We sell building kits to schools and hobby shops, and customers ask for a space theme that they can drive and program. We need a buildable six-wheeled lunar rover kit with solar wings, a dish on a mast and a live camera.

1. Volume: 30,000 kits a year.
2. Built and taken apart by hand from age 8, with at most 30 N on any one pin or axle fit.
3. It must join our customers' bricks: 8 mm hole pitch, 4.9 mm pin holes with 6.2 by 0.8 mm counterbores, and 4.78 mm cross axles with 1.8 mm ribs.
4. Ready to drive, at most 330 wide, 210 long and 275 mm high. It must stow on a shelf within 210 by 210 by 180 mm without being taken apart.
5. Mass at most 800 g.
6. At least 0.2 m/s on a level floor. It must turn on the spot on carpet and climb a 15 degree ramp.
7. At least 6 mm of ground clearance everywhere.
8. 1.4 hours of running at 5 W from a 7.4 V battery, charged from a 5 V USB Type-C lead.
9. A live picture on a phone, detection of an obstacle low in front, and a response to sound.
10. A child will snatch it up by its upper body. It must hold together at five times its weight.
11. Leads and controller must be reachable by hand without unbuilding the rover.
12. Toy safety to EN 71-1 and EN IEC 62115. The battery must be out of reach without a tool, and safe from an axle pushed into a pin hole.

We mould and assemble in house, and buy from toolmakers, machine shops, metal and rubber firms, film converters and electronics assemblers.

The designer's answer:

**What the floor asks of the wheels**

Turning on the spot is the hard case, because the front and rear wheels scrub sideways. At 800 g each wheel carries 1.3 N. I assume a friction of 0.8 and a wheelbase of 128 mm. The scrub moment is 4 x 1.3 x 0.8 x 0.064 = 0.27 N m. Over a track of 158 mm that takes 1.7 N a side, or 0.047 N m on 56 mm tyres. The ramp needs less: 0.8 x 9.81 x sin 15° x 0.028 / 2 = 0.028 N m a side, plus rolling drag.

**Choices that set the layout**

| Question | Chosen | Alternative, and why it loses |
|---|---|---|
| Drive | One motor a side, gears to three wheels | A motor in each wheel: the 25 mm can alone is longer than the 20 mm rim |
| Motor position | Lengthwise, with a crown wheel | Across: one motor with shaft and encoder is 41 mm long, and the controller is 37.4 mm wide inside |
| Reduction | 117 to 1 | 39 to 1, without the outer gears: 0.046 N m rated against 0.047 needed |
| Wings | Hinged, one 8 mm above the other | Fixed: 296 mm wide against 210 stowed |
| Mast | Hinged foot | Fixed: 247 mm high against 180 stowed |
| Body to chassis | Two rear pins and one at the nose | Rear pins only: the chassis swings down when the body is lifted |

**From motor to floor**

Each size 130 motor runs at 10,500 rpm unloaded and is rated at 1.8 mN m. Four stages of 2.5 to 1 lie in the gearbox. Outside, an 8-tooth gear drives a 24-tooth gear on the rear axle: 2.5⁴ x 3 = 117.

At 90% a mesh, the wheels of one side get 0.0018 x 117 x 0.9⁵ = 0.12 N m, which is 2.6 times the turning load, before the idlers' losses. Unloaded speed is 10,500 / 117 = 90 rpm, or 0.26 m/s. The turning load takes about a tenth of that.

The driver chip limits each motor to 0.5 A, so a held wheel sees about 0.2 N m. No slip clutch is drawn; whether teeth and axles bear that, and a child's harder twist on a tyre, must be worked out.

The wheels carry 40-tooth gears at module 1, with one 24-tooth idler between neighbours. That gives the 64 mm wheel spacing, 20 + 12 + 12 + 20, and makes all three wheels turn the same way.

Axles run directly in the beams. The hubs of the large gears are 7 mm across, wider than a 6.2 mm counterbore, so they bear on the beam's face and take the wheel's thrust.

**Fits that a child must undo**

A pin's shank is 4.78 mm in a 4.9 mm hole. Two prongs carry a 5.2 mm bead that clicks into the far counterbore. Each prong gives 0.15 mm, for an estimated 15 N in or out. Cross holes clear the axle except at the ends of one arm, 4.72 mm across, which pinch it at an estimated 25 N. These fits need tools that hold ±0.02 mm.

**Lifting it by the body**

The body stands 4.85 degrees nose up. Its rear pins and nose pin are 128 mm apart, with the weight near the middle. A snatch at 5 x 0.8 x 9.81 = 39 N puts about 20 N across the nose pin.

- Shear between the two bricks: 20 / 11.2 mm² = 1.8 MPa.
- Bending at the root of the prongs: 20 x 5.8 / 5.9 mm³ = 20 MPa. Acetal bears about 65.
- The two pins under the controller that carry the rails: even with all 39 N on the rails, 39 x 64 / 96 / 2 = 13 N each, against the 15 N snap.
- The top front beam, if that alone is grabbed: two upright pins would hold only about 2 x 15 = 30 N against 39, and it would come off. So four long pins join it to the name panel and three join the panel to the frame, which hold 4 x 15 = 60 and 3 x 15 = 45 N if it is pulled in the middle. Pulled at an end hole, 40 mm out, it tips the panel about the frame's far edge, 28 mm beyond the middle. The three pins then hold at most 15 x (12 + 28 + 44) / 68 = 19 N, and it still comes off. Its ends need a tie down to the side walls, still to be worked out. The mast is too weak as well, as its axles are pinched at only about 25 N. Its joints need a lock across the axle, still to be worked out, as a plain pull fit may take no more than 30 N by hand.

At the nose, a T beam hangs from the body in front of a beam on the controller. Its hole is in line with the pin although its bar leans. A heel on its back rests on that beam and lines up the holes. With the pin pulled 8.2 mm, the body tips up through 90 degrees and uncovers the controller.

**Folding in the right order**

The mast has a hinge in its foot and a ball above it. It turns about and lies face down, then the right wing folds over it and the left wing over that. Rubber pads brake the hinge at an estimated 0.04 N m and a rubber liner brakes the ball at 0.08, so the hinge gives first. Stowed, the rover is 183 mm wide over the tyres and about 160 mm high.

**Controller, sensors and leads**

Two gearboxes lie side by side in the base. A deck holds them down and carries the battery's tray and the main board. Battery and motors plug in from above, so no lead hangs on the lid. Three screws close the shells, and bulkheads behind the front holes stop a pushed-in axle.

The camera sits in the body's front. Its lead has one loose turn, which lets the body tip up. Infrared and sound sensors are pinned to the controller's flanks with flat leads. All four ports are wired alike at 3.3 V, so a lead in the wrong port does no harm. Two clear light guides run from lamps on the board to the nose.

Bought parts are the motors with encoders, battery, camera module, spindles, screws, light guides and ready-made leads.

**Pieces and how they are made**

At 30,000 kits, with many repeats in each, hardened moulds suit nearly everything. They ask for draft, even walls and a gate scar that touches nothing.

| Family | Material | Process and what it asks |
|---|---|---|
| Beams, frames, blocks, shells, deck, rims, mast fittings | ABS | Moulded; 0.6 degree draft, pockets between beam holes, slides for cross-wise holes |
| Pins, axles, bushes, corners, gearbox cases | Acetal | Moulded; springs and slides well; flats on pin collars for the gate |
| Gears | Acetal and PA6 | Moulded; unlike plastics in every mesh but one |
| Tyres, socket liner | TPE | Moulded; the tyre strips off its core |
| Infrared windows | PC | Moulded |
| Light guide pins | PP | Moulded |
| Wing sheets; brake and battery pads | PET; rubber and foam | Die-cut, self-adhesive |
| Three boards | FR4 | Etched and reflowed |

**Who builds what**

The factory assembles controller, camera and sensors, and closes the mast's ball into its socket. The buyer builds cross members, nose beam, sensors and side rails onto the controller. Then come the body, its three lock pins, mast, wings and wheels, and last the light guides.

**Check against the brief**

1. Volume: every made piece suits moulds, cutting dies or board lines; cavities and machine hours for 30,000 kits are still to be worked out.
2. Hand forces: 15 N estimated for pins; to be tested. Axles: missed, as ±0.02 mm on both parts can tighten the 0.06 mm pinch to 0.10, and 25 N to 42. The cross holes need a softer grip, and the wings' glued sheets an adhesive that comes off and sticks again.
3. Brick fits: met, as drawn at 8, 4.9, 6.2 by 0.8, 4.78 and 1.8 mm.
4. Size: met; 296 by 185 by 247 mm open, about 183 by 185 by 160 stowed.
5. Mass: 700 g estimated; to be weighed.
6. Turn and ramp: met by calculation; 0.12 N m against 0.047 and 0.028. Speed: 0.26 m/s unloaded against 0.2. With the cells nearly empty, at 6 V, 0.21 m/s is left unloaded; if rolling drag takes more than the rest, the cut-off voltage must rise. That and carpet grip are to be tested.
7. Clearance: 28 - 20.9 = 7.1 mm under the wheel gears, so the tyres may sag 1.1 mm under load; to be tested.
8. Running time: 7.4 Wh / 5 W = 1.48 h when new, but missed once an ageing battery has lost 6%, so it must be larger. Charging: a USB Type-C socket is planned, but 0.6 A x 8.4 V = 5.04 W is more than its 5 V 1 A gives, so the charging current must fall.
9. Picture and sound: provided; range to be tested. Obstacle: missed for low ones, as the sensor looks straight ahead 60 mm above the floor. It must be aimed down at the floor ahead; the angle has to be worked out and tried on carpet and on pale floors, which must not pass for obstacles.
10. Snatch: missed if only the mast or an end of the top front beam is grabbed, 25 and 19 N against 39; elsewhere the 15 N snap is to be tested.
11. Access: one pin frees the body; whether the light guides bend far enough is to be tested.
12. Safety: missed while fingers can reach the open gears. The battery is behind screws and bulkheads, but above the floor's pin holes only the 1.2 mm deck shields it; whether that stops an axle must be worked out. Both standards are to be tested.

I accept some weak spots, but not carpet pile in the meshes of the wheel gears, which are open and low: guards must keep it out. A held wheel puts 0.2 / 0.02 = 10 N on their teeth, which the finger test must judge. I don't accept that nip, nor the 0.2 / 0.012 = 17 N at the drive gears: guards must keep fingers out of every open mesh. Their room beside the tyres has to be worked out, and none may reach below the wheel gears, where only 7.1 - 6 = 1.1 mm is to spare. The controller's rear end rests on its two drive shafts, which run in the rails' posts. No wheel is sprung, so on rough ground some lift off. Nothing is sealed, and only the drag of the gears holds the rover on a slope.

The model that follows still lacks eight changes I ask for above: the ties at the top front beam's ends, the locks on the mast's axles, the sensor's downward aim, the gear guards, the softer cross holes, the wings' new adhesive, the larger battery and the lower charging current. Its release waits for all of them.

design.py (build123d, millimetres) builds the pieces and their assembly, and ends with product, the parts list, where each made piece names the folder of its shop programs. Part 1 of 3:

FILE: design.py
"""Six-wheeled lunar rover kit: pinned bricks on an 8 mm grid, a controller with two geared drives, folding wings and mast."""

import math
from collections import defaultdict
from contextlib import contextmanager
from functools import cache

from build123d import *


# ---------------------------------------------------------------- brick system (Technic-compatible holes, pins and cross axles)
# The bricks' fits need tools that hold +-0.02, as those of the brick makers do.
PITCH = 8
HALF = PITCH / 2
BEAM_W, BEAM_T, THIN_T = 7.4, 7.8, 3.9
HOLE, CBORE, CBORE_DEPTH = 4.9, 6.2, 0.8
LAND = BEAM_T / 2 - CBORE_DEPTH  # half the length of a hole between its counterbores
POCKET_W, POCKET_ROUND, SLEEVE_POCKET = 5.4, 7, (7.2, 4.2, 2.5)
POCKET_DEPTH = 0.8  # shallow, so that the thin rims round the holes fill
AXLE, AXLE_RIB, AXLE_CHAMFER, END_PLAY = 4.78, 1.8, 0.4, 0.1
CROSS, CROSS_RIB, CROSS_GRIP = 4.84, 1.86, 4.72  # a cross hole clears its axle but for the ends of one arm, which pinch it: about 25 N to push
SHANK, PIN_BORE, PIN_NOSE = 4.78, 3.1, 4.4  # the shank's play takes up the scatter of the holes' pitch where a brick meets several pins
COLLAR, COLLAR_T = 5.9, 0.75
GATE_FLAT = 2.5  # from the axis to the flat on a collar, which keeps the gate's scar off the counterbore
BEAD, BEAD_W, BEAD_Z, BEAD_LAND, RAMP_IN, RAMP_OUT = 5.2, 3, 7.35, 0.05, 25, 30  # each prong gives 0.15; a pin goes in and comes out with about 15 N
RIDGE, RIDGE_W, RIDGE_LEAD, RIDGE_Z, MID_RIDGE_ZS = 4.98, 1, 0.3, 5.2, (3.6, 5)  # of a friction pin
SLOT_W, SLOT_ROOT, MID_WINDOW_END = 1.2, 1.2, 7.4
BUSH_WAIST, BUSH_FLANGE, BUSH_SLOT = 6.4, 1.2, 4.2
BALL, BALL_NECK, BALL_RISE = 5.9, 3.2, 4.2
STUD, STUD_H = 4.8, 1.6
BEND = 53.13  # the 3-4-5 angle of bent beams
DRAFT, INSIDE_R = 0.6, 0.5
SHUT_OFF = 3  # the lean of a window's edges where the mould's halves shut on each other
COVE, ROOM_R, ROOT_R = 0.6, 0.9, 0.3  # inside a shell: between wall and floor, between two walls, and at the root of a rib or boss
SHEET_T, SHEET_R = 0.5, 0.5

# ---------------------------------------------------------------- wheels and open gears
TYRE_D, TYRE_W, TREAD_BAND, TREAD_DROP, LEDGE_R, LEDGE_Z, SIDE_R, HEEL_R = 56, 24.6, 16, 1.5, 24.8, 10.8, 21, 17.3
TREAD_COUNT, TREAD_W, TREAD_R, TREAD_START, TREAD_DEPTH, TREAD_FLAT = 16, 5, 1.6, 1.2, 1.2, 4
RIM_D, RIM_W, RIM_BAND_D, RIM_BAND_W, RIM_WALL, RIM_WEB_Z, TYRE_BORE = 30.6, 20, 32.4, 13, 1.4, -4, 29.9
GEAR_MODULE, GEAR_FACE, GEAR_WEB, GEAR_SLEEVE, GEAR_CORE = 1, 3.7, 1.9, 6.8, 5.9
GEAR_HUB = 7  # wider than a counterbore, so that it runs on the beam's face and takes the wheel's thrust
WHEEL_TEETH, IDLER_TEETH, DRIVE_TEETH = 40, 24, 8
GEAR_RECESS, GEAR_BODY = {WHEEL_TEETH: 35, IDLER_TEETH: 17.6}, {WHEEL_TEETH: 6, IDLER_TEETH: 4.6}  # the idler's short sleeves clear the tyres
PRESSURE_ANGLE, ADDENDUM, DEDENDUM, BACKLASH = 20, 0.9, 1.2, 0.2  # in modules
AXLE_Z, WHEEL_STEP, WHEEL_X, GEAR_X, DRIVE_X = TYRE_D / 2, 64, 79, 64, 32
STOP_AXLE_L, REAR_AXLE_X = 44, 26
OUTPUT_Z = AXLE_Z + GEAR_MODULE * (IDLER_TEETH + DRIVE_TEETH) / 2

# ---------------------------------------------------------------- chassis
RAIL_XS = (40, 48, 56)  # each rail is three beams wide
FRONT_MEMBER_Y, REAR_MEMBER_Y, SENSOR_X = -24, 8, 32
RAIL_PIN_YS, RAIL_LONG_PIN_YS, POST_PIN_YS = (-24, -8, 8, 24, 40, 72), (-56, -40), (48, 56)

# ---------------------------------------------------------------- gearbox: z along the output, x to the rear
FINE_MODULE, PINION_TEETH, SPUR_TEETH = 0.5, 12, 30
LAST_MODULE, LAST_PINION_TEETH, OUTPUT_TEETH = 0.6, 10, 25  # coarser teeth on the same centres, for the stage with the most torque
SHIFT, SHIFTED_ADDENDUM = 0.25, 1  # in modules: the pinions' teeth are moved out, the wheels' in
STAGE = FINE_MODULE * (PINION_TEETH + SPUR_TEETH) / 2
STAGE_RATIO = SPUR_TEETH / PINION_TEETH
SECOND_Z, THIRD_Z, OUTPUT_GEAR_Z = -2.2, -0.2, 2.4  # the wheels' inner faces
SECOND_FACE, THIRD_FACE, OUTPUT_FACE, PINION_OVER, GEAR_PLAY = 1.6, 2.2, 4.2, 0.2, 0.15
SECOND_TOP, THIRD_TOP = THIRD_Z + THIRD_FACE + PINION_OVER, OUTPUT_GEAR_Z + OUTPUT_FACE + PINION_OVER
SPINDLE, SPINDLE_L, SPINDLE_BORE, SPINDLE_BOSS = 1.5, 16, 1.62, 3.6
CROWN_X, CROWN_IN, CROWN_OUT, CROWN_WEB, CROWN_TOP = -3 * STAGE, 7.1, 8.3, 1.3, 0.4
CROWN_PITCH_Z = -FINE_MODULE * PINION_TEETH / 2
CROWN_BASE = CROWN_PITCH_Z - DEDENDUM * FINE_MODULE - CROWN_WEB
OUTPUT_HUB, OUTPUT_STUB, OUTPUT_GROOVE, SOCKET_FLOOR, JOURNAL_PLAY = 7.2, 4, (3.4, 5.2, 2.2), 4.7, 0.2
MOTOR_X, MOTOR_D, MOTOR_FLATS, MOTOR_L, MOTOR_SHAFT, MOTOR_SHAFT_L = -47, 20, 15, 25, 2, 9.5  # size 130
MOTOR_NOSE, MOTOR_NOSE_L, MOTOR_TAIL, MOTOR_TAIL_L, MOTOR_PINION_L = 6, 1.6, 10, 2, 4
ENCODER_W, ENCODER_T, MAGNET_D, MAGNET_T, MAGNET_GAP = 16, 1.6, 9, 2.5, 0.8
CASE_W, CASE_H, CASE_WALL, CASE_END, CASE_STEP_X, CASE_STEP_Z = 18, 20.4, 1.3, 9.9, -5, -3
OUTPUT_STUB_END = CASE_STEP_Z + END_PLAY - OUTPUT_GEAR_Z
BAY_PLAY = 0.2  # at each end of the motor's can, by its flats
CASE_FRONT, CASE_ROOM_X = MOTOR_X - MOTOR_L - BAY_PLAY - CASE_WALL - END_PLAY, MOTOR_X + MOTOR_NOSE_L + END_PLAY
CASE_SCREWS = [(-42.8, y) for y in (-6.9, 6.9)]
CASE_PEGS, PEG, PEG_L = [(7.9, y) for y in (-8.2, 8.2)], 1.6, 2.5
CASE_X = CASE_W / 2 + END_PLAY
MOTOR_RPM, MOTOR_RATED, MOTOR_STALL, MESH_EFFICIENCY = 10500, 0.0018, 0.007, 0.9  # unloaded speed, and N m, at 7.4 V
STALL_AMPS, LIMIT_AMPS = 1.2, 0.5  # the driver chip limits the current, so that a held wheel strips no gear and twists no axle
RATIO = STAGE_RATIO**4 * IDLER_TEETH / DRIVE_TEETH

# ---------------------------------------------------------------- screws for plastics
SCREW, SCREW_L, SHORT_SCREW_L, LONG_SCREW_L, PILOT, CLEARANCE, HEAD_ROOM, BOSS, TUBE, SCREW_SEAT = 2, 8, 6, 10, 1.6, 2.2, 4.2, 4.4, 6.2, 1.5
SMALL_SCREW, SMALL_PILOT, SMALL_CLEARANCE = 1.6, 1.3, 1.8
HEADS = {SCREW: (3.8, 1.6), SMALL_SCREW: (3, 1.3)}  # diameter, height

# ---------------------------------------------------------------- JST SH sockets, their plugs and the windows that grip these
SOCKET_IN, SOCKET_MOUTH, SOCKET_RISE = 3.4, 2.6, 1.5  # from the board's edge to the socket's middle, from there to its mouth, and over the board
PLUG_NOSE, PLUG_GRIP, WINDOW = (5, 2.6, 1), (6.6, 3.4, 8), (6.4, 3.2)
PLUG_L = PLUG_NOSE[2] + PLUG_GRIP[2]

# ---------------------------------------------------------------- controller: origin in the middle of its seam
BOX_AT = Vector(0, 12, 56)
BOX_W, BOX_L, BOX_DOWN, BOX_UP, BOX_WALL, BOX_R = 39.8, 127.8, 23.9, 15.9, 1.2, 0.8
SOCKET_DEPTH, RIB = 7, 1.4
FRONT_HOLES = [(-8, -20), (8, -20), (0, -4), (-8, 4), (0, 4), (8, 4), (0, 12)]  # x, z
CORNER_Y, SIDE_YS, SIDE_ZS, FLOOR_HOLES = -60, (-52, -36), (-12, -4), [(-16, -44), (16, -44)]
SIDE_HOLES = [(CORNER_Y, z) for z in (-20, -12, -4, 4, 12)] + [(y, z) for y in SIDE_YS for z in SIDE_ZS]
CROSS_MARK, CROSS_MARK_R, CROSS_MARK_DEPTH = (24, 8), 2.5, 0.2
STUDS_ACROSS, STUD_ROWS = 5, 13
POST_Y, BULKHEAD_Y, SOLE_RIB_YS, CASE_STOP_H = -56.6, -52.5, (-18, 50), 2  # the back of the corner posts, and the ribs
BOX_SCREWS = [(-6, BULKHEAD_Y), (6, BULKHEAD_Y), (0, 57)]
DECK_LOW, DECK_TOP, DECK_FRONT, DECK_RAIL_YS = -0.3, 0.9, -56, (-21, 46, 61)  # the rails' start, the middle one's end, the others' end
LEAD_SLOT, PIN_SLOT, LEG_SLOT = (11, 5), (11, 3.6), (2, 6)  # in the deck, for a motor's plug, the switch's pins and the receptacle's legs
BOARD_W, BOARD_L, BOARD_T, BOARD_R, BOARD_AT = 36, 55, 1.6, 1, Vector(0, 34.9, 1.4)
BOARD_TOP, BOARD_REAR = BOARD_AT.Z + BOARD_T, BOARD_AT.Y + BOARD_L / 2
GUIDE, GUIDE_PORTS, GUIDE_TUBE, GUIDE_FOOT, STATUS_AT, STATUS_D = 3, [(-12.5, 44), (12.5, 44)], 5.4, BOARD_TOP + 2.2, (0, 20), 2
PORT_YS, SWITCH_AT, CHARGE_X, CHARGE_LEGS, CHARGE_LEGS_Y = (20, 33), (-9.8, BOARD_REAR - 2.4), 10, 8.6, 58.8
NOTCHES = [(SWITCH_AT[0], 6, 7.2), (CHARGE_X, 9.8, 6.4)]  # x, width at the seam, height: for the switch's knob, and round a USB Type-C receptacle
PORT_X, PORT_Z = BOARD_W / 2 - SOCKET_IN, BOARD_TOP + SOCKET_RISE
BOARD_PEGS, BOARD_PEG, BOARD_PEG_H = [(s * PORT_X, sum(PORT_YS) / 2) for s in (-1, 1)], 2, 1.5
MOTOR_SOCKET_X, MOTOR_SOCKET_Y, MOTOR_PLUG_H, BATTERY_PLUG_L, BATTERY_PLUG_H, BATTERY_POLE_STEP = 10.5, 12.4, 7.3, 4.6, 1.6, 1.2  # mated JST GH and Molex Pico-EZmate
BOARD_SOCKETS = {"infrared": (PORT_X, PORT_YS[0]), "camera": (PORT_X, PORT_YS[1]), "sound": (-PORT_X, PORT_YS[0]), "spare": (-PORT_X, PORT_YS[1]),
                 "left motor": (MOTOR_SOCKET_X, MOTOR_SOCKET_Y), "right motor": (-MOTOR_SOCKET_X, MOTOR_SOCKET_Y), "battery": (0, 14)}
BATTERY_W, BATTERY_L, BATTERY_T, BATTERY_Y, BATTERY_PLAY, BATTERY_LEAD_Z = 34, 50, 12.4, -23.5, 0.3, 10.5
TRAY_W, TRAY_L, TRAY_NOTCH, TRAY_STOP_H = BATTERY_W + 2 * (BATTERY_PLAY + BOX_WALL), BATTERY_L + 2 * (BATTERY_PLAY + BOX_WALL), 6, 3
BATTERY_PAD, PAD_R = (26, 42, 2), 1  # squeezed to 1.4 under the roof, it holds the battery in its tray
REST_X, REST_OUT, REST_H = 18, 4.1, 9  # the ribs on which the tipped-up body rests

# ---------------------------------------------------------------- camera and sensors: origin in the middle of the seam
UNIT_W, UNIT_WALL = 23.8, 1.2
CAMERA_H, LENS, LENS_Y, MODULE_Y, MODULE_W, MODULE_H, MODULE_T, LEAD_HOLE = 15.8, 6.4, -11.6, -2, 20, 12.6, 1, 3.4
CAMERA_SOCKETS, CAMERA_SCREWS = [(-8, 8), (8, 8)], [(-8, -8), (8, -8)]
CAMERA_POST = 3.8  # across a screw's post in the lid
SENSOR_SEAM, SENSOR_H, SENSOR_TRAY_H, SENSOR_LEG_H, SENSOR_BOARD, SENSOR_BOARD_T, SENSOR_BOARD_Z = 60, 3.2, 4, 11.9, 20, 0.8, -2.1
SENSOR_SOCKET_Y, SENSOR_PORT_Z = SENSOR_BOARD / 2 - SOCKET_IN, SENSOR_BOARD_Z + SENSOR_BOARD_T + SOCKET_RISE
EYE, EYE_X, MIC_HOLE, MIC_YS = 3.4, 4.5, 1.6, (-7, 7)
EYE_WAIST, EYE_FLANGE, EYE_FLANGE_T, TONGUE_W, GROMMET_D, GROMMET_L = 2.9, 3.9, 0.5, 9, 5.4, 4

# ---------------------------------------------------------------- upper body: y from the wings' front face, z from the right wing's middle
TILT = 4.85  # nose up
BODY_HINGE = Vector(0, WHEEL_STEP, 60)
FRONT_Y, REAR_Y, WALL_X = 16, 160, 40
FRONT_FRAME_Z, SIDE_FRAME_Z, REAR_FRAME_Z, TOP_BEAM_Z = -48, -36, -32, -8
CAMERA_Z, LINK_KNEE_Z, CROSS_BEAM_Y, CROSS_BEAM_Z = -44, -64, 72, -28
HINGE_IN_BODY = Vector(0, REAR_Y - PITCH * math.sin(math.radians(BEND)), LINK_KNEE_Z - PITCH * math.cos(math.radians(BEND)))
BODY_FRAME = Pos(BODY_HINGE) * Rot(X=-TILT) * Pos(-HINGE_IN_BODY)
NOSE_LOCK = BOX_AT + (0, -BOX_L / 2 - END_PLAY - 1.5 * PITCH, HALF)  # the T beam's lowest hole, through which a bush pin locks the body to the chassis
HEEL_OUT, HEEL_ROOT, HEEL_TIP = 3, 2.6, 2  # the body lies on this heel while the pin is out, with the holes in line
WING_X, WING_FRONT, WING_REAR = 56, 4, 172
WINGS = {"right": (-1, 13, 0), "left": (1, 11, 8)}  # side, holes across, height

# ---------------------------------------------------------------- mast
MAST_HINGE, MAST_LEAN = Vector(0, 24, -16), 2.5
BRACKET_DROP, LEDGE_T = 16, 2.6
BRAKE_PAD, BRAKE_SQUEEZE = (3, 6, 2), 0.25  # about 0.04 N m, so that the hinge gives before the ball
BALL_Z, FOOT_BALL_RISE, FOOT_LEG_X = 27, 7, 16
FOOT_BALL, FOOT_NECK, BALL_CORE, BALL_CORE_DEPTH = 8, 4, 3.6, 5
COLLAR_ZS, JOINER_Z, DISH_Z, HEAD_Z, LENS_X = (11, 15, 19, 23), 37, 61, 93, 24  # above the ball
SOCKET_FLATS, SOCKET_NECK, SOCKET_RIBS, SOCKET_RIB, SOCKET_BLEND = 12.6, 7.8, 10.4, 1.6, 0.7
SOCKET_BELOW, SOCKET_STEP, SOCKET_AXLE_Z, SOCKET_TOP = 2.6, 2.8, 5, 8.9
SEAT_D, SEAT_TOP, SEAT_MOUTH, SEAT_PLAY = 10.6, -0.5, 7.1, 0.04  # the ring that keeps the ball in
LINER_BORE, LINER_D, LINER_BALL, LINER_ZS = 10, 10.1, 7.5, (0.3, 1.7)  # about 0.08 N m on the ball, with room to bulge toward the ring
RING_D, RING_ROOT, RING_LAND, RING_LIP, RING_CUP = 10.8, 7.2, 1, (5, 1.2), (4.3, 0.5)  # lip and cup: radius, z
DISH_D, DISH_DEPTH, DISH_WALL, DISH_HUB, DISH_SQUARE, CAP_D, CAP_T = 47, 6.4, 1.3, 5.2, 15.8, 15.4, 3.8
BAR_L, BAR_W, BAR_T, BAR_WALL, BAR_STUD, BAR_STUD_X = 39.8, 7.8, 3.9, 1.1, 3.2, 12

# ---------------------------------------------------------------- how far the hinges go before something meets
BODY_LIFT, MAST_FOLD, BALL_TILT, WING_FOLD = 90, 96.5, 32, {"right": 179.5, "left": 175.5}
NOSE_PIN_FREE, NOSE_PIN_OUT = PITCH + 2 * END_PLAY, 2 * PITCH  # pulled so far, the nose pin frees the body, and leaves the T beam

# ---------------------------------------------------------------- light guides and leads
FLANK_GUIDE_YS, FLANK_GUIDE_Z, FLANK_LOOP = (112, 64), -52, 17
FRONT_GUIDE_X, FRONT_GUIDE_ZS, FRONT_LOOP = 24, (FRONT_FRAME_Z - 2 * PITCH, FRONT_FRAME_Z + 2 * PITCH), 16
LEAD, RIBBON, RIBBON_BEND, LEAD_BEND, SLACK_AT = 2, 1, 3.3, 7, Vector(9, 70, -52)

X, Y, Z = Vector(1, 0, 0), Vector(0, 1, 0), Vector(0, 0, 1)
FROM_BELOW = (Align.CENTER, Align.CENTER, Align.MIN)


def at(origin, x, z):
    """A place whose own x and z point along the given directions."""
    return Location(Plane(origin=origin, x_dir=x, z_dir=z))


def along(origin, z):
    """A place for something round or cross-shaped, whose axis points along z."""
    return at(origin, Y if abs(z.X) > 0.5 else X, z)


def row(count, start=(0, 0), step=(PITCH, 0)):
    return [(start[0] + k * step[0], start[1] + k * step[1]) for k in range(count)]


def lean(height, angle=DRAFT):
    """How far a drafted wall leans over that height."""
    return height * math.tan(math.radians(angle))


# ================================================================ features that the bricks share
def turned(points):
    """The solid that an outline of (radius, z) sweeps about z."""
    with BuildPart() as part:
        with BuildSketch(Plane.XZ):
            with BuildLine():
                Polyline(*points, close=True)
            make_face()
        revolve(axis=Axis.Z)
    return part.part


@cache
def pin_hole(thickness=BEAM_T):
    """A pin hole along z, counterbored from both faces and drafted from its middle."""
    r, c, land, reach = HOLE / 2, CBORE / 2, thickness / 2 - CBORE_DEPTH, thickness / 2 + END_PLAY
    half = [(r + lean(land), land), (c, land), (c + lean(reach - land), reach), (0, reach)]
    return turned([(r, -z) for r, z in half[::-1]] + [(r, 0)] + half)


@cache
def socket_hole(depth=SOCKET_DEPTH + END_PLAY, draft=False):
    """A pin hole that goes down from a face at z = 0, counterbored on that face only; it is drafted where no slide forms it."""
    r, c = HOLE / 2, CBORE / 2
    mouth = r + lean(depth - CBORE_DEPTH) if draft else r
    return turned([(0, END_PLAY), (c + lean(END_PLAY + CBORE_DEPTH), END_PLAY), (c, -CBORE_DEPTH), (mouth, -CBORE_DEPTH), (r, -depth), (0, -depth)])


@cache
def cross(low, high, across=CROSS, rib=CROSS_RIB):
    """A cross hole from z = low to high; its arm along x is the one that grips."""
    with BuildPart() as part:
        with BuildSketch(Plane.XY.offset(low)):
            Rectangle(2 * across, rib)
            Circle(CROSS_GRIP / 2, mode=Mode.INTERSECT)
            Rectangle(rib, 2 * across)
            Circle(across / 2, mode=Mode.INTERSECT)
        extrude(amount=high - low)
    return part.part


@cache
def cross_socket():
    """A drafted cross hole that rises from z = 0, where it is tightest."""
    with BuildPart() as part:
        for arm, across in (((PITCH, CROSS_RIB), CROSS_GRIP), ((CROSS_RIB, PITCH), CROSS)):
            add(drafted(Plane.XY, *arm, SOCKET_DEPTH, inward=False))
            add(tapered(across, PITCH, 0), mode=Mode.INTERSECT)
    return part.part


@cache
def cross_hole():
    """A cross hole along z that is drafted from its middle."""
    with BuildPart() as part:
        with Locations(Location(), Rot(X=180)):
            add(cross_socket())
    return part.part


@cache
def axle_stem(low, high):
    """A cross axle with a lead-in at both ends."""
    r, c = AXLE / 2, AXLE_CHAMFER
    with BuildPart() as part:
        add(turned([(0, low), (r - c, low), (r, low + c), (r, high - c), (r - c, high), (0, high)]))
        with BuildSketch(Plane.XY.offset(low)):
            with GridLocations(AXLE + AXLE_RIB, AXLE + AXLE_RIB, 2, 2):
                Rectangle(AXLE, AXLE)
        extrude(amount=high - low, mode=Mode.SUBTRACT)
    return part.part


@cache
def pin_stem(holes=1, friction=True, bore=PIN_BORE):
    """A hollow pin from its collar at z = 0 through so many holes. Its two prongs carry a low bead, ramped both ways, that clicks into
    the far counterbore. A friction pin has a narrow ridge on either side in each hole, which the slot or a window lets give."""
    r, last, tip = SHANK / 2, (holes - 1) * PITCH, holes * PITCH - END_PLAY
    crest = last + BEAD_Z
    ramp = lambda foot, angle: (BEAD / 2 - foot) / math.tan(math.radians(angle))
    slots, ridges = [(last + SLOT_ROOT, tip + SLOT_W)], [(last + RIDGE_Z, crest - RIDGE_LEAD / 2)]
    if holes > 1:
        slots, ridges = slots + [(SLOT_ROOT, MID_WINDOW_END)], ridges + [MID_RIDGE_ZS]
    with BuildPart() as part:
        if friction:
            sunk = SHANK - RIDGE / 2
            add([turned([(sunk, low - 2 * RIDGE_LEAD), (RIDGE / 2, low), (RIDGE / 2, high), (sunk, high + 2 * RIDGE_LEAD)]) for low, high in ridges])
            Box(PITCH, RIDGE_W, tip, align=FROM_BELOW, mode=Mode.INTERSECT)
        add(turned([(bore / 2 - (holes - 1) * lean(tip), 0), (COLLAR / 2, 0), (COLLAR / 2, COLLAR_T), (r, COLLAR_T), (r, crest - ramp(r, RAMP_OUT)), (BEAD / 2, crest),
                    (BEAD / 2, crest + BEAD_LAND), (HOLE / 2, crest + BEAD_LAND + ramp(HOLE / 2, RAMP_IN)), (PIN_NOSE / 2, tip), (bore / 2, tip)]))
        with BuildSketch(Plane.XY.offset(COLLAR_T)):  # the bead stands only where the prongs can give
            Circle(HALF)
            Circle(r, mode=Mode.SUBTRACT)
            Rectangle(2 * PITCH, BEAD_W, mode=Mode.SUBTRACT)
        extrude(amount=tip, mode=Mode.SUBTRACT)
        with BuildSketch(Plane.XZ):
            for root, end in slots:
                with Locations((0, (root + end) / 2)):
                    SlotOverall(end - root, SLOT_W, rotation=90)
        extrude(amount=HALF, both=True, mode=Mode.SUBTRACT)
    return part.part


@cache
def pocket(thickness):
    """The coring between two holes, from both faces."""
    with BuildPart() as part:
        with BuildSketch(Plane.XY.offset(thickness / 2), Plane(Vector(0, 0, -thickness / 2), z_dir=-Z, x_dir=X)):
            Rectangle(PITCH, POCKET_W)
            with GridLocations(PITCH, 0, 2, 1):
                Circle(POCKET_ROUND / 2, mode=Mode.SUBTRACT)
        extrude(amount=-POCKET_DEPTH * min(thickness / BEAM_T, 1), taper=DRAFT)
    return part.part


def inside_corners(sketch, points):
    """The vertices of an outline that lie nearest to the points."""
    return [sketch.vertices().sort_by_distance(Vector(p))[0] for p in points]


def liftarm(holes, corners=(), crosses=(), thickness=BEAM_T):
    """A beam through a chain of holes, bent at the holes numbered in corners; those in crosses take an axle."""
    ends = [Vector(holes[k]) for k in (0, *corners, -1)]
    between = [(Vector(a), Vector(b)) for a, b in zip(holes, holes[1:])]
    with BuildPart() as part:
        with BuildSketch() as outline:
            for a, b in zip(ends, ends[1:]):
                SlotCenterPoint((a + b) / 2, b, BEAM_W) if a != b else Circle(BEAM_W / 2)
            for a, b, c in zip(ends, ends[1:], ends[2:]):
                fillet(inside_corners(outline, [b + ((a - b).normalized() + (c - b).normalized()).normalized() * BEAM_W * 0.7]), INSIDE_R)
        extrude(amount=thickness / 2, both=True, taper=DRAFT)
        with Locations(*[p for k, p in enumerate(holes) if k not in crosses]):
            add(pin_hole(thickness), mode=Mode.SUBTRACT)
        for k in crosses:
            a, b = between[min(k, len(between) - 1)]
            with Locations(at(holes[k], b - a, Z)):
                add(cross_hole(), mode=Mode.SUBTRACT)
        if between:
            with Locations(*[at((a + b) / 2, b - a, Z) for k, (a, b) in enumerate(between, 1) if k not in corners]):
                add(pocket(thickness), mode=Mode.SUBTRACT)
    return part.part


# ================================================================ beams and frames
ANGLE_BEAM = [(0, PITCH)] + row(4)
POST = row(2, (0, 2 * PITCH), (0, -PITCH)) + row(5)
BENT_BEAM = row(7, (-6 * PITCH, 0)) + row(3, step=(PITCH * math.cos(math.radians(BEND)), PITCH * math.sin(math.radians(BEND))))[1:]
T_BEAM_AT = along((0, FRONT_Y + PITCH, FRONT_GUIDE_ZS[0]), -Y)  # the middle of its bar, in the body
T_LOCK = (BODY_FRAME * T_BEAM_AT).inverse() * along(NOSE_LOCK, -Y)  # its lowest hole, from there
FRAME_X, FRAME_Y = 3 * PITCH, 2 * PITCH
FRAME_FACE_HOLES = [(x, y) for x, _ in row(4, (-FRAME_X, 0), (2 * PITCH, 0)) for y in (-FRAME_Y, FRAME_Y)]


def frame_edge_holes(horns):
    """The holes that lie in a frame's plane, each with its z pointing outward."""
    xs = [-2 * PITCH, 0, 2 * PITCH] + [s * (FRAME_X + k * PITCH) for s in (-1, 1) for k in range(1, horns + 1)]
    return [along((x, s * FRAME_Y, 0), s * Y) for s in (-1, 1) for x in xs] + [along((s * FRAME_X, y, 0), s * X) for s in (-1, 1) for y in (-PITCH, 0, PITCH)]


def make_beam(holes):
    return liftarm(row(holes))


def make_thin_beam():
    return liftarm(row(5), crosses=(0, 2, 4), thickness=THIN_T)


def make_name_panel():
    return liftarm(row(7), thickness=BEAM_T + PITCH)


def make_angle_beam():
    return liftarm(ANGLE_BEAM, corners=(1,), crosses=(4,))


def make_post():
    return liftarm(POST, corners=(2,))


def make_bent_beam():
    return liftarm(BENT_BEAM, corners=(6,), crosses=(0, 8))


def lock_hole_half():
    """Half a pin hole along z, with its counterbore. It opens toward +y, so that its core pin draws at the body's lean"""
    with BuildPart() as part:
        for d, low, high in ((HOLE, 0, LAND), (CBORE, LAND, HALF)):
            for rise in (0, high - low):
                r, relief = d / 2 + lean(rise), lean(rise, TILT) / 2
                with BuildSketch(Plane((0, relief, low + rise), x_dir=Y, z_dir=Z)):
                    Ellipse(r + relief, r)
            loft(ruled=True)
    return part.part


def make_t_beam():
    """The 3 x 3 T beam at the nose. The faces of its leg stand square to the pin that locks it to the chassis. Its bar leans with the body"""
    face, seat, root = BEAM_T / 2, (BEAM_W + END_PLAY) / 2, -(BEAM_W + CBORE) / 4
    on_leg = lambda y, z: (T_LOCK * Pos(0, y, z)).position
    end, upper = on_leg(0, face).Y, on_leg(PITCH, 0)
    with BuildPart() as part:
        with BuildSketch():
            with Locations((0, end)):
                Circle(BEAM_W / 2)
                Rectangle(BEAM_W, root - end, align=(Align.CENTER, Align.MIN))
        extrude(amount=2 * PITCH, both=True, taper=DRAFT)
        with BuildSketch(Plane(T_LOCK * Plane.YZ.location)):  # the leg from the side: a lead-in at its tip, and the heel on its back
            lead_in = [(-BEAM_W / 2 - BEAM_T, face), (-BEAM_W / 2, -face)]
            heel = [(seat, -face), (seat, -face - HEEL_OUT), (seat + HEEL_TIP, -face - HEEL_OUT), (seat + HEEL_ROOT, -face)]
            Polygon(*lead_in, *heel, (2 * PITCH, -face), (2 * PITCH, face), align=None)
        extrude(amount=PITCH, both=True, mode=Mode.INTERSECT)
        with Locations(T_LOCK, T_LOCK * Rot(X=180)):
            add(lock_hole_half(), mode=Mode.SUBTRACT)
        with Locations((0, upper.Y)):  # no counterbore on the heel's side
            add([tapered(HOLE, s * 2 * PITCH, 0) for s in (-1, 1)] + [tapered(CBORE, PITCH, upper.Z + LAND)], mode=Mode.SUBTRACT)
        with Locations(at(on_leg(HALF, 2 * END_PLAY), Y, Z)):
            add(pocket(BEAM_T).solids().sort_by(Axis.Z)[-1], mode=Mode.SUBTRACT)
        with Locations((-PITCH, 0)):
            add(make_beam(3))
        fillet([part.edges().sort_by_distance((s * BEAM_W / 2, -BEAM_W / 2, z))[0] for s in (-1, 1) for z in (-1, 1)], INSIDE_R)
    return part.part


def make_frame(horns=0):
    """The open 5 x 7 frame; with horns, its long bars run on by so many holes."""
    edge_holes = frame_edge_holes(horns)
    with BuildPart() as part:
        with BuildSketch() as outline:
            RectangleRounded(2 * FRAME_X + BEAM_T, 2 * FRAME_Y + BEAM_T, BEAM_W / 2)
            if horns:
                with GridLocations(0, 2 * FRAME_Y, 1, 2):
                    RectangleRounded(2 * (FRAME_X + horns * PITCH) + BEAM_W, BEAM_T, BEAM_W / 3)
                fillet(inside_corners(outline, [(i * (FRAME_X + BEAM_T / 2), j * (FRAME_Y - BEAM_T / 2)) for i in (-1, 1) for j in (-1, 1)]), INSIDE_R / 2)
        extrude(amount=BEAM_T / 2, both=True, taper=DRAFT)
        with BuildSketch():
            Rectangle(2 * FRAME_X - BEAM_T, 2 * FRAME_Y - BEAM_T)
            # the inner counterbores are grooves right across, which the mould halves can form
            with Locations(*[Pos(h.position - h.z_axis.direction * HALF) * Rot(Z=90 * (abs(h.z_axis.direction.X) > 0.5)) for h in edge_holes]):
                Rectangle(CBORE, 2 * (HALF - LAND + lean(BEAM_T / 2)) - END_PLAY)
        extrude(amount=BEAM_T / 2, both=True, taper=-DRAFT, mode=Mode.SUBTRACT)
        with Locations(*FRAME_FACE_HOLES):
            add(pin_hole(), mode=Mode.SUBTRACT)
        with Locations(*[h * Pos(Z=BEAM_T / 2) for h in edge_holes]):
            add(socket_hole(PITCH), mode=Mode.SUBTRACT)
        with Locations(*[h.position for h in edge_holes if abs(h.position.X) < FRAME_X - 1]):
            add(sleeve_pocket(), mode=Mode.SUBTRACT)
    return part.part


@cache
def sleeve_pocket():
    """The coring above and below a hole along y, which leaves its sleeve standing."""
    with BuildPart() as part:
        with BuildSketch(Plane.XY.offset(BEAM_T / 2), Plane(Vector(0, 0, -BEAM_T / 2), z_dir=-Z, x_dir=X)):
            Rectangle(*SLEEVE_POCKET[:2])
        extrude(amount=-SLEEVE_POCKET[2], taper=DRAFT)
        Cylinder(POCKET_ROUND / 2, PITCH, rotation=(90, 0, 0), mode=Mode.SUBTRACT)
    return part.part


# ================================================================ connectors
CORNER_HOLES = [(0, 0), (2 * PITCH, 0), (0, 2 * PITCH)]
CORNER_PINS = [at((x, -HALF, 0), X, -Y) for x in (0, 2 * PITCH)] + [at((-HALF, y, 0), Y, -X) for y in (0, 2 * PITCH)]
CORNER_SIDE_HOLES = [along((PITCH, 0, 0), -Y), along((0, PITCH, 0), -X)]
CORNER_BORE = (3.4, 1.1)


def make_corner():
    """The 3 x 3 corner with two pins on the outside of each leg."""
    with BuildPart() as part:
        with BuildSketch() as outline:
            for end in CORNER_HOLES[1:]:
                SlotCenterPoint(Vector(end) / 2, end, BEAM_W)
            fillet(inside_corners(outline, [(BEAM_W / 2, BEAM_W / 2)]), INSIDE_R)
        extrude(amount=BEAM_W / 2, both=True, taper=DRAFT)
        with Locations(*CORNER_PINS):
            add(pin_stem(friction=False, bore=0))
            Cylinder(COLLAR / 2, HALF, align=(Align.CENTER, Align.CENTER, Align.MAX))
            add(cross(COLLAR_T, PITCH, *CORNER_BORE), mode=Mode.SUBTRACT)
        with Locations(*CORNER_HOLES):
            add(pin_hole(), mode=Mode.SUBTRACT)
        with Locations(*[h * Pos(Z=BEAM_T / 2) for h in CORNER_SIDE_HOLES]):
            add(socket_hole(PITCH), mode=Mode.SUBTRACT)
    return part.part


def make_cross_block():
    """Two pin holes side by side, and a cross hole at right angles above their middle."""
    with BuildPart() as part:
        with BuildSketch():
            with GridLocations(PITCH, 0, 2, 1):
                Circle(BEAM_W / 2)
        extrude(amount=BEAM_T / 2, both=True, taper=DRAFT)
        with BuildSketch():
            with Locations((0, PITCH / 4)):
                Rectangle(BEAM_W, PITCH - 1)
        extrude(amount=POCKET_W / 2, both=True, taper=DRAFT)
        with Locations(along((0, PITCH, 0), X)):
            Cylinder(BEAM_W / 2, BEAM_T)
            add(cross(-PITCH, PITCH), mode=Mode.SUBTRACT)
        with GridLocations(PITCH, 0, 2, 1):
            add(pin_hole(), mode=Mode.SUBTRACT)
    return part.part


def make_connector(sockets):
    """A pin hole along z, with an axle socket toward +x, or toward both ends."""
    reach = 1.5 * PITCH - END_PLAY
    with BuildPart() as part:
        with BuildSketch():
            Circle(BEAM_W / 2)
        extrude(amount=BEAM_T / 2, both=True, taper=DRAFT)
        with Locations(*[along((0, 0, 0), way) for way in (X, -X)[:sockets]]):
            add(turned([(0, 0), (POCKET_W / 2, 0), (POCKET_W / 2, LAND), (BEAM_W / 2, HALF + END_PLAY), (BEAM_W / 2, reach), (0, reach)]))
            add(cross(HALF, 2 * PITCH), mode=Mode.SUBTRACT)
        add(pin_hole(), mode=Mode.SUBTRACT)
    return part.part


LEDGE_Y = BRACKET_DROP - BEAM_W / 2 + BRAKE_SQUEEZE - BRAKE_PAD[2]
BRACKET_SOCKETS = [along((s * (1.5 * PITCH - END_PLAY), BRACKET_DROP, 0), s * X) for s in (-1, 1)]


def make_mast_bracket():
    """Three pin holes; above them a sleeve along x for the mast's two pins, and a ledge for the brake pads under its legs"""
    half = 1.5 * PITCH - END_PLAY
    with BuildPart() as part:
        with Locations((-PITCH, 0)):
            add(make_beam(3))
        with Locations((0, BRACKET_DROP / 2)):
            Box(2 * PITCH, BRACKET_DROP - BEAM_W + 1, 2 * RIB)
        with Locations((0, LEDGE_Y + 1)):
            Box(2 * half - 1, HALF, 2 * RIB)
        with BuildSketch():
            with Locations((0, BRACKET_DROP)):
                Rectangle(2 * half, PITCH + 0.4)
        extrude(amount=HALF + 0.2, both=True, taper=DRAFT)
        with BuildSketch():
            with Locations((0, LEDGE_Y - LEDGE_T / 2)):
                Rectangle(2 * FOOT_LEG_X + BEAM_T, LEDGE_T)
        extrude(amount=BEAM_W / 2, both=True, taper=DRAFT)
        with BuildSketch():  # the window into which the pins' beads snap
            with Locations((0, BRACKET_DROP)):
                Rectangle(2 * (half - SOCKET_DEPTH), BEAD + 0.5)
        extrude(amount=PITCH, both=True, taper=-DRAFT, mode=Mode.SUBTRACT)
        with Locations(*BRACKET_SOCKETS):
            add(socket_hole(), mode=Mode.SUBTRACT)
    return part.part


# ================================================================ pins, axles and bushes: the collar lies at z = 0
@cache
def gate_flat():
    """What is cut off a pin's collar where it is gated."""
    with BuildPart() as part:
        with Locations((GATE_FLAT + HALF, 0)):
            Box(PITCH, PITCH, 3 * COLLAR_T)
    return part.part


def two_ended(down, up):
    with BuildPart() as part:
        add(up)
        with Locations(Rot(0, 180, 0)):
            add(down)
        add(gate_flat(), mode=Mode.SUBTRACT)
    return part.part


@cache
def axle_end():
    """One hole's length of cross axle on the collar of a pin."""
    with BuildPart() as part:
        add(axle_stem(-AXLE_CHAMFER, PITCH - END_PLAY))
        with Locations((0, 0, -COLLAR_T)):
            Cylinder(COLLAR / 2, COLLAR_T, align=FROM_BELOW)
    return part.part


def make_pin(holes=1):
    return two_ended(pin_stem(), pin_stem(holes))


def make_axle_pin(holes=1, friction=True):
    return two_ended(axle_end(), pin_stem(holes, friction))


def make_bush():
    r, w, half = BEAM_W / 2, BUSH_WAIST / 2, BEAM_T / 2
    with BuildPart() as part:
        add(turned([(0, -half), (r, -half), (r, BUSH_FLANGE - half), (w, BUSH_FLANGE - half + 0.3), (w, half - BUSH_FLANGE - 0.3), (r, half - BUSH_FLANGE), (r, half), (0, half)]))
        add(cross(-PITCH, PITCH), mode=Mode.SUBTRACT)
        Box(SLOT_W, PITCH, BUSH_SLOT, mode=Mode.SUBTRACT)
    return part.part


def make_bush_pin():
    with BuildPart() as part:
        add(pin_stem(2))
        with Locations((0, 0, -HALF)):
            add(make_bush())
        with Locations((0, 0, -COLLAR_T)):
            Cylinder(COLLAR / 2, COLLAR_T, align=FROM_BELOW)
    return part.part


def ball_head(ball, neck, rise):
    """A collar, a neck and a ball, below z = 0."""
    with BuildPart() as part:
        add(turned([(0, 0), (COLLAR / 2, 0), (COLLAR / 2, -COLLAR_T), (neck / 2, -2 * COLLAR_T), (neck / 2, -rise), (0, -rise)]))
        with Locations((0, 0, -rise)):
            Sphere(ball / 2)
    return part.part


def make_lens_pin():
    with BuildPart() as part:
        add([pin_stem(), ball_head(BALL, BALL_NECK, BALL_RISE)])
        with Locations((0, 0, -BALL_RISE)):  # cored up to the ball's middle
            Cylinder(SLOT_W / 2, BALL_RISE, align=FROM_BELOW, mode=Mode.SUBTRACT)
    return part.part


def ball_core():
    """The coring of the mast's ball, from its pole"""
    pole = -FOOT_BALL_RISE - FOOT_BALL / 2
    return tapered(BALL_CORE, pole, pole + BALL_CORE_DEPTH)


def make_ball_axle():
    with BuildPart() as part:
        add([axle_end(), ball_head(FOOT_BALL, FOOT_NECK, FOOT_BALL_RISE)])
        add(ball_core(), mode=Mode.SUBTRACT)
    return part.part


def make_guide_pin():
    """A hollow half pin that leads a light guide through a hole."""
    with BuildPart() as part:
        add(pin_stem(friction=False))
        add(gate_flat(), mode=Mode.SUBTRACT)
    return part.part


def make_axle(length):
    return axle_stem(END_PLAY, length - END_PLAY)


def make_stop_axle():
    """A wheel axle whose head lies in a counterbore."""
    with BuildPart() as part:
        add(make_axle(STOP_AXLE_L))
        with Locations((0, 0, END_PLAY)):
            Cylinder(COLLAR / 2, COLLAR_T - END_PLAY, align=FROM_BELOW)
    return part.part


# ================================================================ gears and wheels
def polar(radius, angle):
    return radius * math.cos(angle), radius * math.sin(angle)

@cache
def toothed(module, teeth, shift=0):
    """The outline of an involute gear with a tooth on +x. Below the base circle the flanks are radial; shifted teeth have fully round roots."""
    pitch, alpha = module * teeth / 2, math.radians(PRESSURE_ANGLE)
    base, tip, root = pitch * math.cos(alpha), pitch + ((SHIFTED_ADDENDUM if shift else ADDENDUM) + shift) * module, pitch - (DEDENDUM - shift) * module
    involute = lambda r: math.tan(a := math.acos(min(base / r, 1))) - a
    half = lambda r: (math.pi - BACKLASH + 4 * shift * math.tan(alpha)) / (2 * teeth) + involute(pitch) - involute(r)
    foot = base if base > root + 0.2 * module else root
    flank = [foot, (foot + tip) / 2, tip]
    edges, step = [], 2 * math.pi / teeth
    for middle in (k * step for k in range(teeth)):
        edges.append(Edge.make_three_point_arc(*[polar(r, middle - half(r)) for r in flank]))
        edges.append(Edge.make_line(polar(tip, middle - half(tip)), polar(tip, middle + half(tip))))
        edges.append(Edge.make_three_point_arc(*[polar(r, middle + half(r)) for r in flank[::-1]]))
        gap = [polar(foot, middle + half(foot)), polar(root, middle + half(root)), polar(root, middle + step - half(root)), polar(foot, middle + step - half(foot))]
        if shift:
            edges.append(Edge.make_three_point_arc(gap[0], polar(root, middle + step / 2), gap[-1]))
        else:
            gap = gap if foot > root else gap[1:3]
            edges += [Edge.make_line(a, b) for a, b in zip(gap, gap[1:])]
    return Face(Wire(edges))


def gear_recess(teeth, side=1):
    """The sunk field inside a brick gear's ring of teeth, on one face."""
    return tapered(GEAR_RECESS[teeth], side * HALF, side * GEAR_WEB / 2)


def make_gear(teeth):
    """A brick gear, with as many pin and axle holes of the grid as fit inside its teeth."""
    root = GEAR_MODULE * (teeth / 2 - DEDENDUM)
    grid = [(i * HALF, j * HALF) for i in (-3, -1, 1, 3) for j in (-3, -1, 1, 3)]
    holes = [p for p in grid if math.hypot(*p) + GEAR_SLEEVE / 2 < root]
    crosses = [(0, 0)] + [polar(PITCH, k * math.pi / 2) for k in range(4) if teeth == WHEEL_TEETH]
    with BuildPart() as part:
        extrude(toothed(GEAR_MODULE, teeth), amount=GEAR_FACE / 2, both=True)
        if holes:
            add([gear_recess(teeth, side) for side in (-1, 1)], mode=Mode.SUBTRACT)
            with BuildSketch():
                with Locations(*holes, *crosses[1:]):
                    Circle(GEAR_SLEEVE / 2)
            extrude(amount=GEAR_BODY[teeth] / 2, both=True)
        with BuildSketch():  # the hub, on which a small gear keeps the stubs of its teeth; the core makes its gaps shallower and its wall thicker
            Circle((GEAR_HUB if holes else GEAR_SLEEVE) / 2)
            add(toothed(GEAR_MODULE, teeth), mode=Mode.INTERSECT)
            Circle(GEAR_CORE / 2)
        extrude(amount=BEAM_T / 2, both=True)
        if holes:
            with Locations(*holes):
                Cylinder(HOLE / 2, PITCH, mode=Mode.SUBTRACT)
        with Locations(*crosses):
            add(cross(-PITCH, PITCH), mode=Mode.SUBTRACT)
    return part.part


RIM_HUB_Z = GEAR_X + PITCH - WHEEL_X


def make_rim():
    """The dish faces +z; the tyre's beads sit on both sides of the raised band."""
    seat, band, inside, hub = RIM_D / 2, RIM_BAND_D / 2, RIM_D / 2 - RIM_WALL, BEAM_W / 2
    end, edge, web, d = RIM_W / 2, RIM_BAND_W / 2, (RIM_WEB_Z - RIM_WALL / 2, RIM_WEB_Z + RIM_WALL / 2), lean(RIM_W / 2) * 1.5
    hub_ends = RIM_HUB_Z - BEAM_T / 2, RIM_HUB_Z + BEAM_T / 2 + 1
    with BuildPart() as part:
        add(turned([(0, hub_ends[0]), (hub - d, hub_ends[0]), (hub, web[0]), (inside, web[0]), (inside + d, -end), (seat - d / 2, -end), (seat, -edge),
                    (band - d / 2, -edge), (band, RIM_WEB_Z), (band - d, edge), (seat, edge), (seat - d / 2, end), (inside + d, end), (inside, web[1]),
                    (hub, web[1]), (hub - d, hub_ends[1]), (0, hub_ends[1])]))
        fillet(part.edges().filter_by(GeomType.CIRCLE).filter_by_position(Axis.Z, web[0] - END_PLAY, web[1] + END_PLAY).filter_by(lambda edge: edge.radius < seat), RIM_WALL / 2)
        with Locations((0, 0, RIM_HUB_Z)):
            add(cross_hole(), mode=Mode.SUBTRACT)
    return part.part


def tread_floor(under=0):
    """All that lies so much under the floors of the tread's pockets."""
    half = [(TYRE_D / 2 - TREAD_DEPTH, TREAD_START + TREAD_R + 0.4), (LEDGE_R - 0.2, TREAD_BAND / 2), (SIDE_R - 0.6, TYRE_W / 2 + 0.4), (under, TYRE_W / 2 + 0.4)]
    return turned([(r - under, z) for r, z in half] + [(r - under, -z) for r, z in half[::-1]])


def tyre_room():
    """The air inside the tyre, and the bore between its beads."""
    bead, edge = TYRE_BORE / 2, RIM_BAND_W / 2 + END_PLAY
    half = [(25.2, 0), (24.6, 3.8), (23, 7.2), (21, 9.4), (19.4, 10), (18, 9.8), (RIM_BAND_D / 2 + 0.4, edge), (bead, edge), (bead, RIM_W / 2), (HEEL_R, TYRE_W / 2), (0, TYRE_W / 2)]
    return turned(half + [(r, -z) for r, z in half[:0:-1]])


def make_tyre():
    """A balloon tyre with stepped shoulders and, on each side, a row of U-shaped pockets, the two rows half a step apart."""
    shoulder = [(TYRE_D / 2 - TREAD_DROP, TREAD_BAND / 2), (LEDGE_R, TREAD_BAND / 2), (LEDGE_R - 0.3, LEDGE_Z), (SIDE_R + 0.6, TYRE_W / 2), (0, TYRE_W / 2)]
    far_shoulder = [(r, -z) for r, z in shoulder[::-1]]
    with BuildPart() as recess:
        with BuildSketch(Plane.YZ.offset(TYRE_D / 2 + 1)):
            with Locations((0, TREAD_START)):
                RectangleRounded(TREAD_W, TYRE_W / 2 + TREAD_R, TREAD_R, align=(Align.CENTER, Align.MIN))
        extrude(amount=SIDE_R - TYRE_D / 2 - 2)
        add(tread_floor(), mode=Mode.SUBTRACT)
    step = 360 / TREAD_COUNT
    with BuildPart() as part:
        with BuildSketch(Plane.XZ):
            with BuildLine():
                Polyline(*shoulder, *far_shoulder)
                Line((TYRE_D / 2, -TREAD_FLAT / 2), (TYRE_D / 2, TREAD_FLAT / 2))
                TangentArc((TYRE_D / 2, TREAD_FLAT / 2), shoulder[0], tangent=(0, 1))
                TangentArc((TYRE_D / 2, -TREAD_FLAT / 2), far_shoulder[-1], tangent=(0, -1))
            make_face()
        revolve(axis=Axis.Z)
        add(tyre_room(), mode=Mode.SUBTRACT)
        with Locations(*[Rot(Z=(k + flip / 2) * step) * Rot(X=180 * flip) for k in range(TREAD_COUNT) for flip in (0, 1)]):
            add(recess.part, mode=Mode.SUBTRACT)
    return part.part


# ================================================================ mast fittings and wing sheets
def socket_room():
    """The bores for ring and liner, and the dome that clears the ball."""
    with BuildPart() as part:
        add([tapered(SEAT_D, -SOCKET_BELOW, SEAT_TOP), tapered(LINER_BORE, SEAT_TOP, LINER_ZS[1])])
        Sphere(FOOT_BALL / 2 + END_PLAY, arc_size1=0, align=FROM_BELOW)
    return part.part


def make_ball_socket():
    """An eight-sided skirt under a neck with four ribs; the ball's middle is the origin."""
    neck, high = SOCKET_NECK / 2, SOCKET_TOP - SOCKET_STEP
    with BuildPart() as part:
        with BuildSketch(Plane.XY.offset(-SOCKET_BELOW)):
            RegularPolygon(SOCKET_FLATS / 2, 8, major_radius=False, rotation=22.5)
        extrude(amount=SOCKET_BELOW + SOCKET_STEP, taper=DRAFT)
        add(turned([(0, SOCKET_STEP), (neck + SOCKET_BLEND, SOCKET_STEP), (neck, SOCKET_STEP + SOCKET_BLEND), (neck - lean(high), SOCKET_TOP), (0, SOCKET_TOP)]))
        with PolarLocations(0, 2, angular_range=180):
            add(drafted(facing(1, z=SOCKET_STEP), SOCKET_RIBS, SOCKET_RIB, high))
        with Locations((0, 0, SOCKET_AXLE_Z)):
            add(cross_socket(), mode=Mode.SUBTRACT)
        add(socket_room(), mode=Mode.SUBTRACT)
    return part.part


def make_socket_liner():
    """A rubber ring, smaller than the ball: it brakes it and presses it into the socket's ring"""
    on_ball, (low, high) = lambda z: (math.sqrt((LINER_BALL / 2)**2 - z**2), z), LINER_ZS
    with BuildPart() as part:
        with BuildSketch(Plane.XZ):
            with BuildLine():
                Polyline(on_ball(high), (LINER_D / 2, high), (LINER_D / 2, low), on_ball(low))
                ThreePointArc(on_ball(low), on_ball(high / 2), on_ball(high))
            make_face()
        revolve(axis=Axis.Z)
    return part.part


SEAT_R = (FOOT_BALL + SEAT_PLAY) / 2
SEAT_MOUTH_Z = -math.sqrt(SEAT_R**2 - (SEAT_MOUTH / 2)**2)


def make_socket_ring():
    """The hard seat that is welded into the skirt behind the ball; the ball's neck stops on its flare. It is drawn as welded"""
    on_ball, flare = lambda z: (math.sqrt(SEAT_R**2 - z**2), z), SEAT_MOUTH / 2 + (SOCKET_BELOW + SEAT_MOUTH_Z) * math.tan(math.radians(BALL_TILT))
    with BuildPart() as part:
        with BuildSketch(Plane.XZ):
            with BuildLine():
                Polyline(on_ball(SEAT_TOP), (SEAT_D / 2, SEAT_TOP), (SEAT_D / 2, -SOCKET_BELOW), (flare, -SOCKET_BELOW), on_ball(SEAT_MOUTH_Z))
                ThreePointArc(on_ball(SEAT_MOUTH_Z), on_ball((SEAT_TOP + SEAT_MOUTH_Z) / 2), on_ball(SEAT_TOP))
            make_face()
        revolve(axis=Axis.Z)
    return part.part


def make_pad(width, length, thickness):
    with BuildPart() as part:
        with BuildSketch():
            RectangleRounded(width, length, PAD_R)
        extrude(amount=thickness)
    return part.part


def make_collar_ring():
    """A cone on one face, a cup round the hub on the other."""
    half, hub, cup_z = THIN_T / 2, RING_ROOT / 2, RING_CUP[1]
    with BuildPart() as part:
        add(turned([(0, -half), (hub, -half), (RING_D / 2, -RING_LAND / 2), (RING_D / 2, RING_LAND / 2), RING_LIP, (RING_LIP[0] - 0.4, RING_LIP[1]), RING_CUP,
                    (hub, cup_z), (hub - 0.2, half), (0, half)]))
        add(cross(-PITCH, PITCH), mode=Mode.SUBTRACT)
    return part.part


def dish_bowl(inset):
    """The dish's outside, filled up to its rim, and so much smaller all round."""
    rim = DISH_D / 2 - inset
    with BuildPart() as part:
        with BuildSketch(Plane.XZ):
            with BuildLine():
                TangentArc((HALF, inset), (rim, DISH_DEPTH + inset / 2), tangent=(1, 0))
                Polyline((rim, DISH_DEPTH + inset / 2), (rim, DISH_DEPTH + DISH_WALL), (0, DISH_DEPTH + DISH_WALL), (0, inset), (HALF, inset))
            make_face()
        revolve(axis=Axis.Z)
    return part.part


def make_dish():
    with BuildPart() as part:
        add(dish_bowl(0))
        add(dish_bowl(DISH_WALL), mode=Mode.SUBTRACT)
        with BuildSketch(Plane.XY.offset(DISH_WALL)):
            Rectangle(DISH_SQUARE, DISH_SQUARE)
            Rectangle(DISH_SQUARE - 2 * DISH_WALL, DISH_SQUARE - 2 * DISH_WALL, mode=Mode.SUBTRACT)
        extrude(amount=DISH_HUB - DISH_WALL - 1)
        with BuildSketch(Plane.XY.offset(DISH_WALL)):
            Circle(BEAM_W / 2)
        extrude(amount=DISH_HUB - DISH_WALL, taper=DRAFT)
        add(cross(-PITCH, PITCH), mode=Mode.SUBTRACT)
    return part.part


def make_dish_cap():
    r, top = CAP_D / 2, CAP_T - UNIT_WALL
    with BuildPart() as part:
        add(turned([(0, 0), (BEAM_W / 2, 0), (BEAM_W / 2, top), (r - UNIT_WALL, top), (r - UNIT_WALL, 0), (r, 0), (r, CAP_T - 1), (r - 1.4, CAP_T), (0, CAP_T)]))
        add(cross(-PITCH, top + END_PLAY), mode=Mode.SUBTRACT)
    return part.part


def make_mast_bar():
    """A rounded plate that shows its hollow side, with two studs and a cross hole."""
    with BuildPart() as part:
        with BuildSketch():
            SlotOverall(BAR_L, BAR_W)
        extrude(amount=BAR_T, taper=DRAFT)
        with BuildSketch(Plane.XY.offset(BAR_WALL)):
            SlotOverall(BAR_L - 2 * BAR_WALL, BAR_W - 2 * BAR_WALL)
            Rectangle(BAR_W + 1, BAR_W, mode=Mode.SUBTRACT)
            with GridLocations(2 * BAR_STUD_X, 0, 2, 1):
                Circle(BAR_STUD / 2, mode=Mode.SUBTRACT)
                Circle(BAR_STUD / 2 - 1)
        extrude(amount=BAR_T, mode=Mode.SUBTRACT)
        with Locations((0, 0, BAR_T - 1)):
            Box(BAR_W - BAR_WALL, BAR_W - 2 * BAR_WALL, 1, align=FROM_BELOW, mode=Mode.SUBTRACT)
        add(cross(-PITCH, PITCH), mode=Mode.SUBTRACT)
    return part.part


def sheet_size(side):
    return (WINGS[side][1] - 2) * PITCH, WING_REAR - WING_FRONT


def make_wing_sheet(side):
    with BuildPart() as part:
        with BuildSketch():
            RectangleRounded(*sheet_size(side), SHEET_R)
        extrude(amount=SHEET_T)
    return part.part


# ================================================================ gearbox
def drafted(plane, width, length, height, radius=0.0, inward=True, angle=DRAFT):
    """A block that rises from the plane and narrows (or, not inward, widens) by the draft."""
    with BuildPart() as part:
        with BuildSketch(plane):
            RectangleRounded(width, length, radius) if radius else Rectangle(width, length)
        extrude(amount=height, taper=angle if inward else -angle)
    return part.part


def tapered(d, root, tip):
    """A round boss or core pin along z, d across at its tip and thicker toward its root."""
    return turned([(0, root), (d / 2 + lean(abs(tip - root)), root), (d / 2, tip), (0, tip)])


def boss(d, root, tip):
    """A drafted round boss along z, d across at its tip, with a fillet at its root."""
    foot, way = d / 2 + lean(abs(tip - root)), math.copysign(1, tip - root)
    with BuildPart() as part:
        with BuildSketch(Plane.XZ) as outline:
            with BuildLine():
                Polyline((0, root - way * END_PLAY), (foot + 2 * ROOT_R, root - way * END_PLAY), (foot + 2 * ROOT_R, root), (foot, root), (d / 2, tip), (0, tip), close=True)
            make_face()
            fillet(inside_corners(outline.sketch_local, [(foot, root)]), ROOT_R)
        revolve(axis=Axis.Z)
    return part.part


def hollow(side, xs, ys, depth, z=0.0):
    """A drafted room whose mouth spans xs and ys at z, and that runs up (side 1) or down (side -1) from there. All its corners are round."""
    with BuildPart() as part:
        add(drafted(facing(side, sum(xs) / 2, sum(ys) / 2, z), abs(xs[1] - xs[0]), abs(ys[1] - ys[0]), depth, ROOM_R))
        fillet(part.faces().sort_by(Axis((0, 0, 0), side * Z))[-1].edges(), COVE)
    return part.part


def rod(d, length):
    return Solid.make_cylinder(d / 2, length)


def facing(side, x=0.0, y=0.0, z=0.0):
    """A plane through the point that looks up (side 1) or down (side -1)."""
    return Plane((x, y, z), x_dir=X, z_dir=side * Z)


def screw_way(side, outside, seat=SCREW_SEAT):
    """The counterbore and clearance hole in the shell on that side of a seam at z = 0."""
    h, c = HEAD_ROOM / 2, CLEARANCE / 2
    return turned([(0, side * (outside + 1)), (h + lean(outside + 1 - seat), side * (outside + 1)), (h, side * seat), (c, side * seat), (c, -side), (0, -side)])


def pilot_hole(mouth, floor, d=PILOT):
    return tapered(d - lean(abs(floor - mouth)), mouth, floor)


def window(wall):
    """The opening for a plug, through a wall whose outside lies so far along z from the socket's mouth."""
    return drafted(facing(1, z=wall - 2 * BOX_WALL), *WINDOW, 3 * BOX_WALL, inward=False)


def make_motor_pinion():
    with BuildPart() as part:
        extrude(toothed(FINE_MODULE, PINION_TEETH), amount=MOTOR_PINION_L)
        Cylinder(MOTOR_SHAFT / 2 - 0.03, 3 * MOTOR_PINION_L, mode=Mode.SUBTRACT)
    return part.part


def wheel_and_pinion(face, length, module, teeth):
    """A wheel of that face, and on it the next stage's pinion."""
    with BuildPart() as part:
        extrude(toothed(module, teeth, SHIFT), amount=length)
        extrude(toothed(FINE_MODULE, SPUR_TEETH, -SHIFT), amount=face)
        Cylinder(SPINDLE_BORE / 2, SPINDLE_L, mode=Mode.SUBTRACT)
    return part.part


def make_compound_gear():
    return wheel_and_pinion(SECOND_FACE, SECOND_TOP - SECOND_Z, FINE_MODULE, PINION_TEETH)


def make_third_gear():
    return wheel_and_pinion(THIRD_FACE, THIRD_TOP - THIRD_Z, LAST_MODULE, LAST_PINION_TEETH)
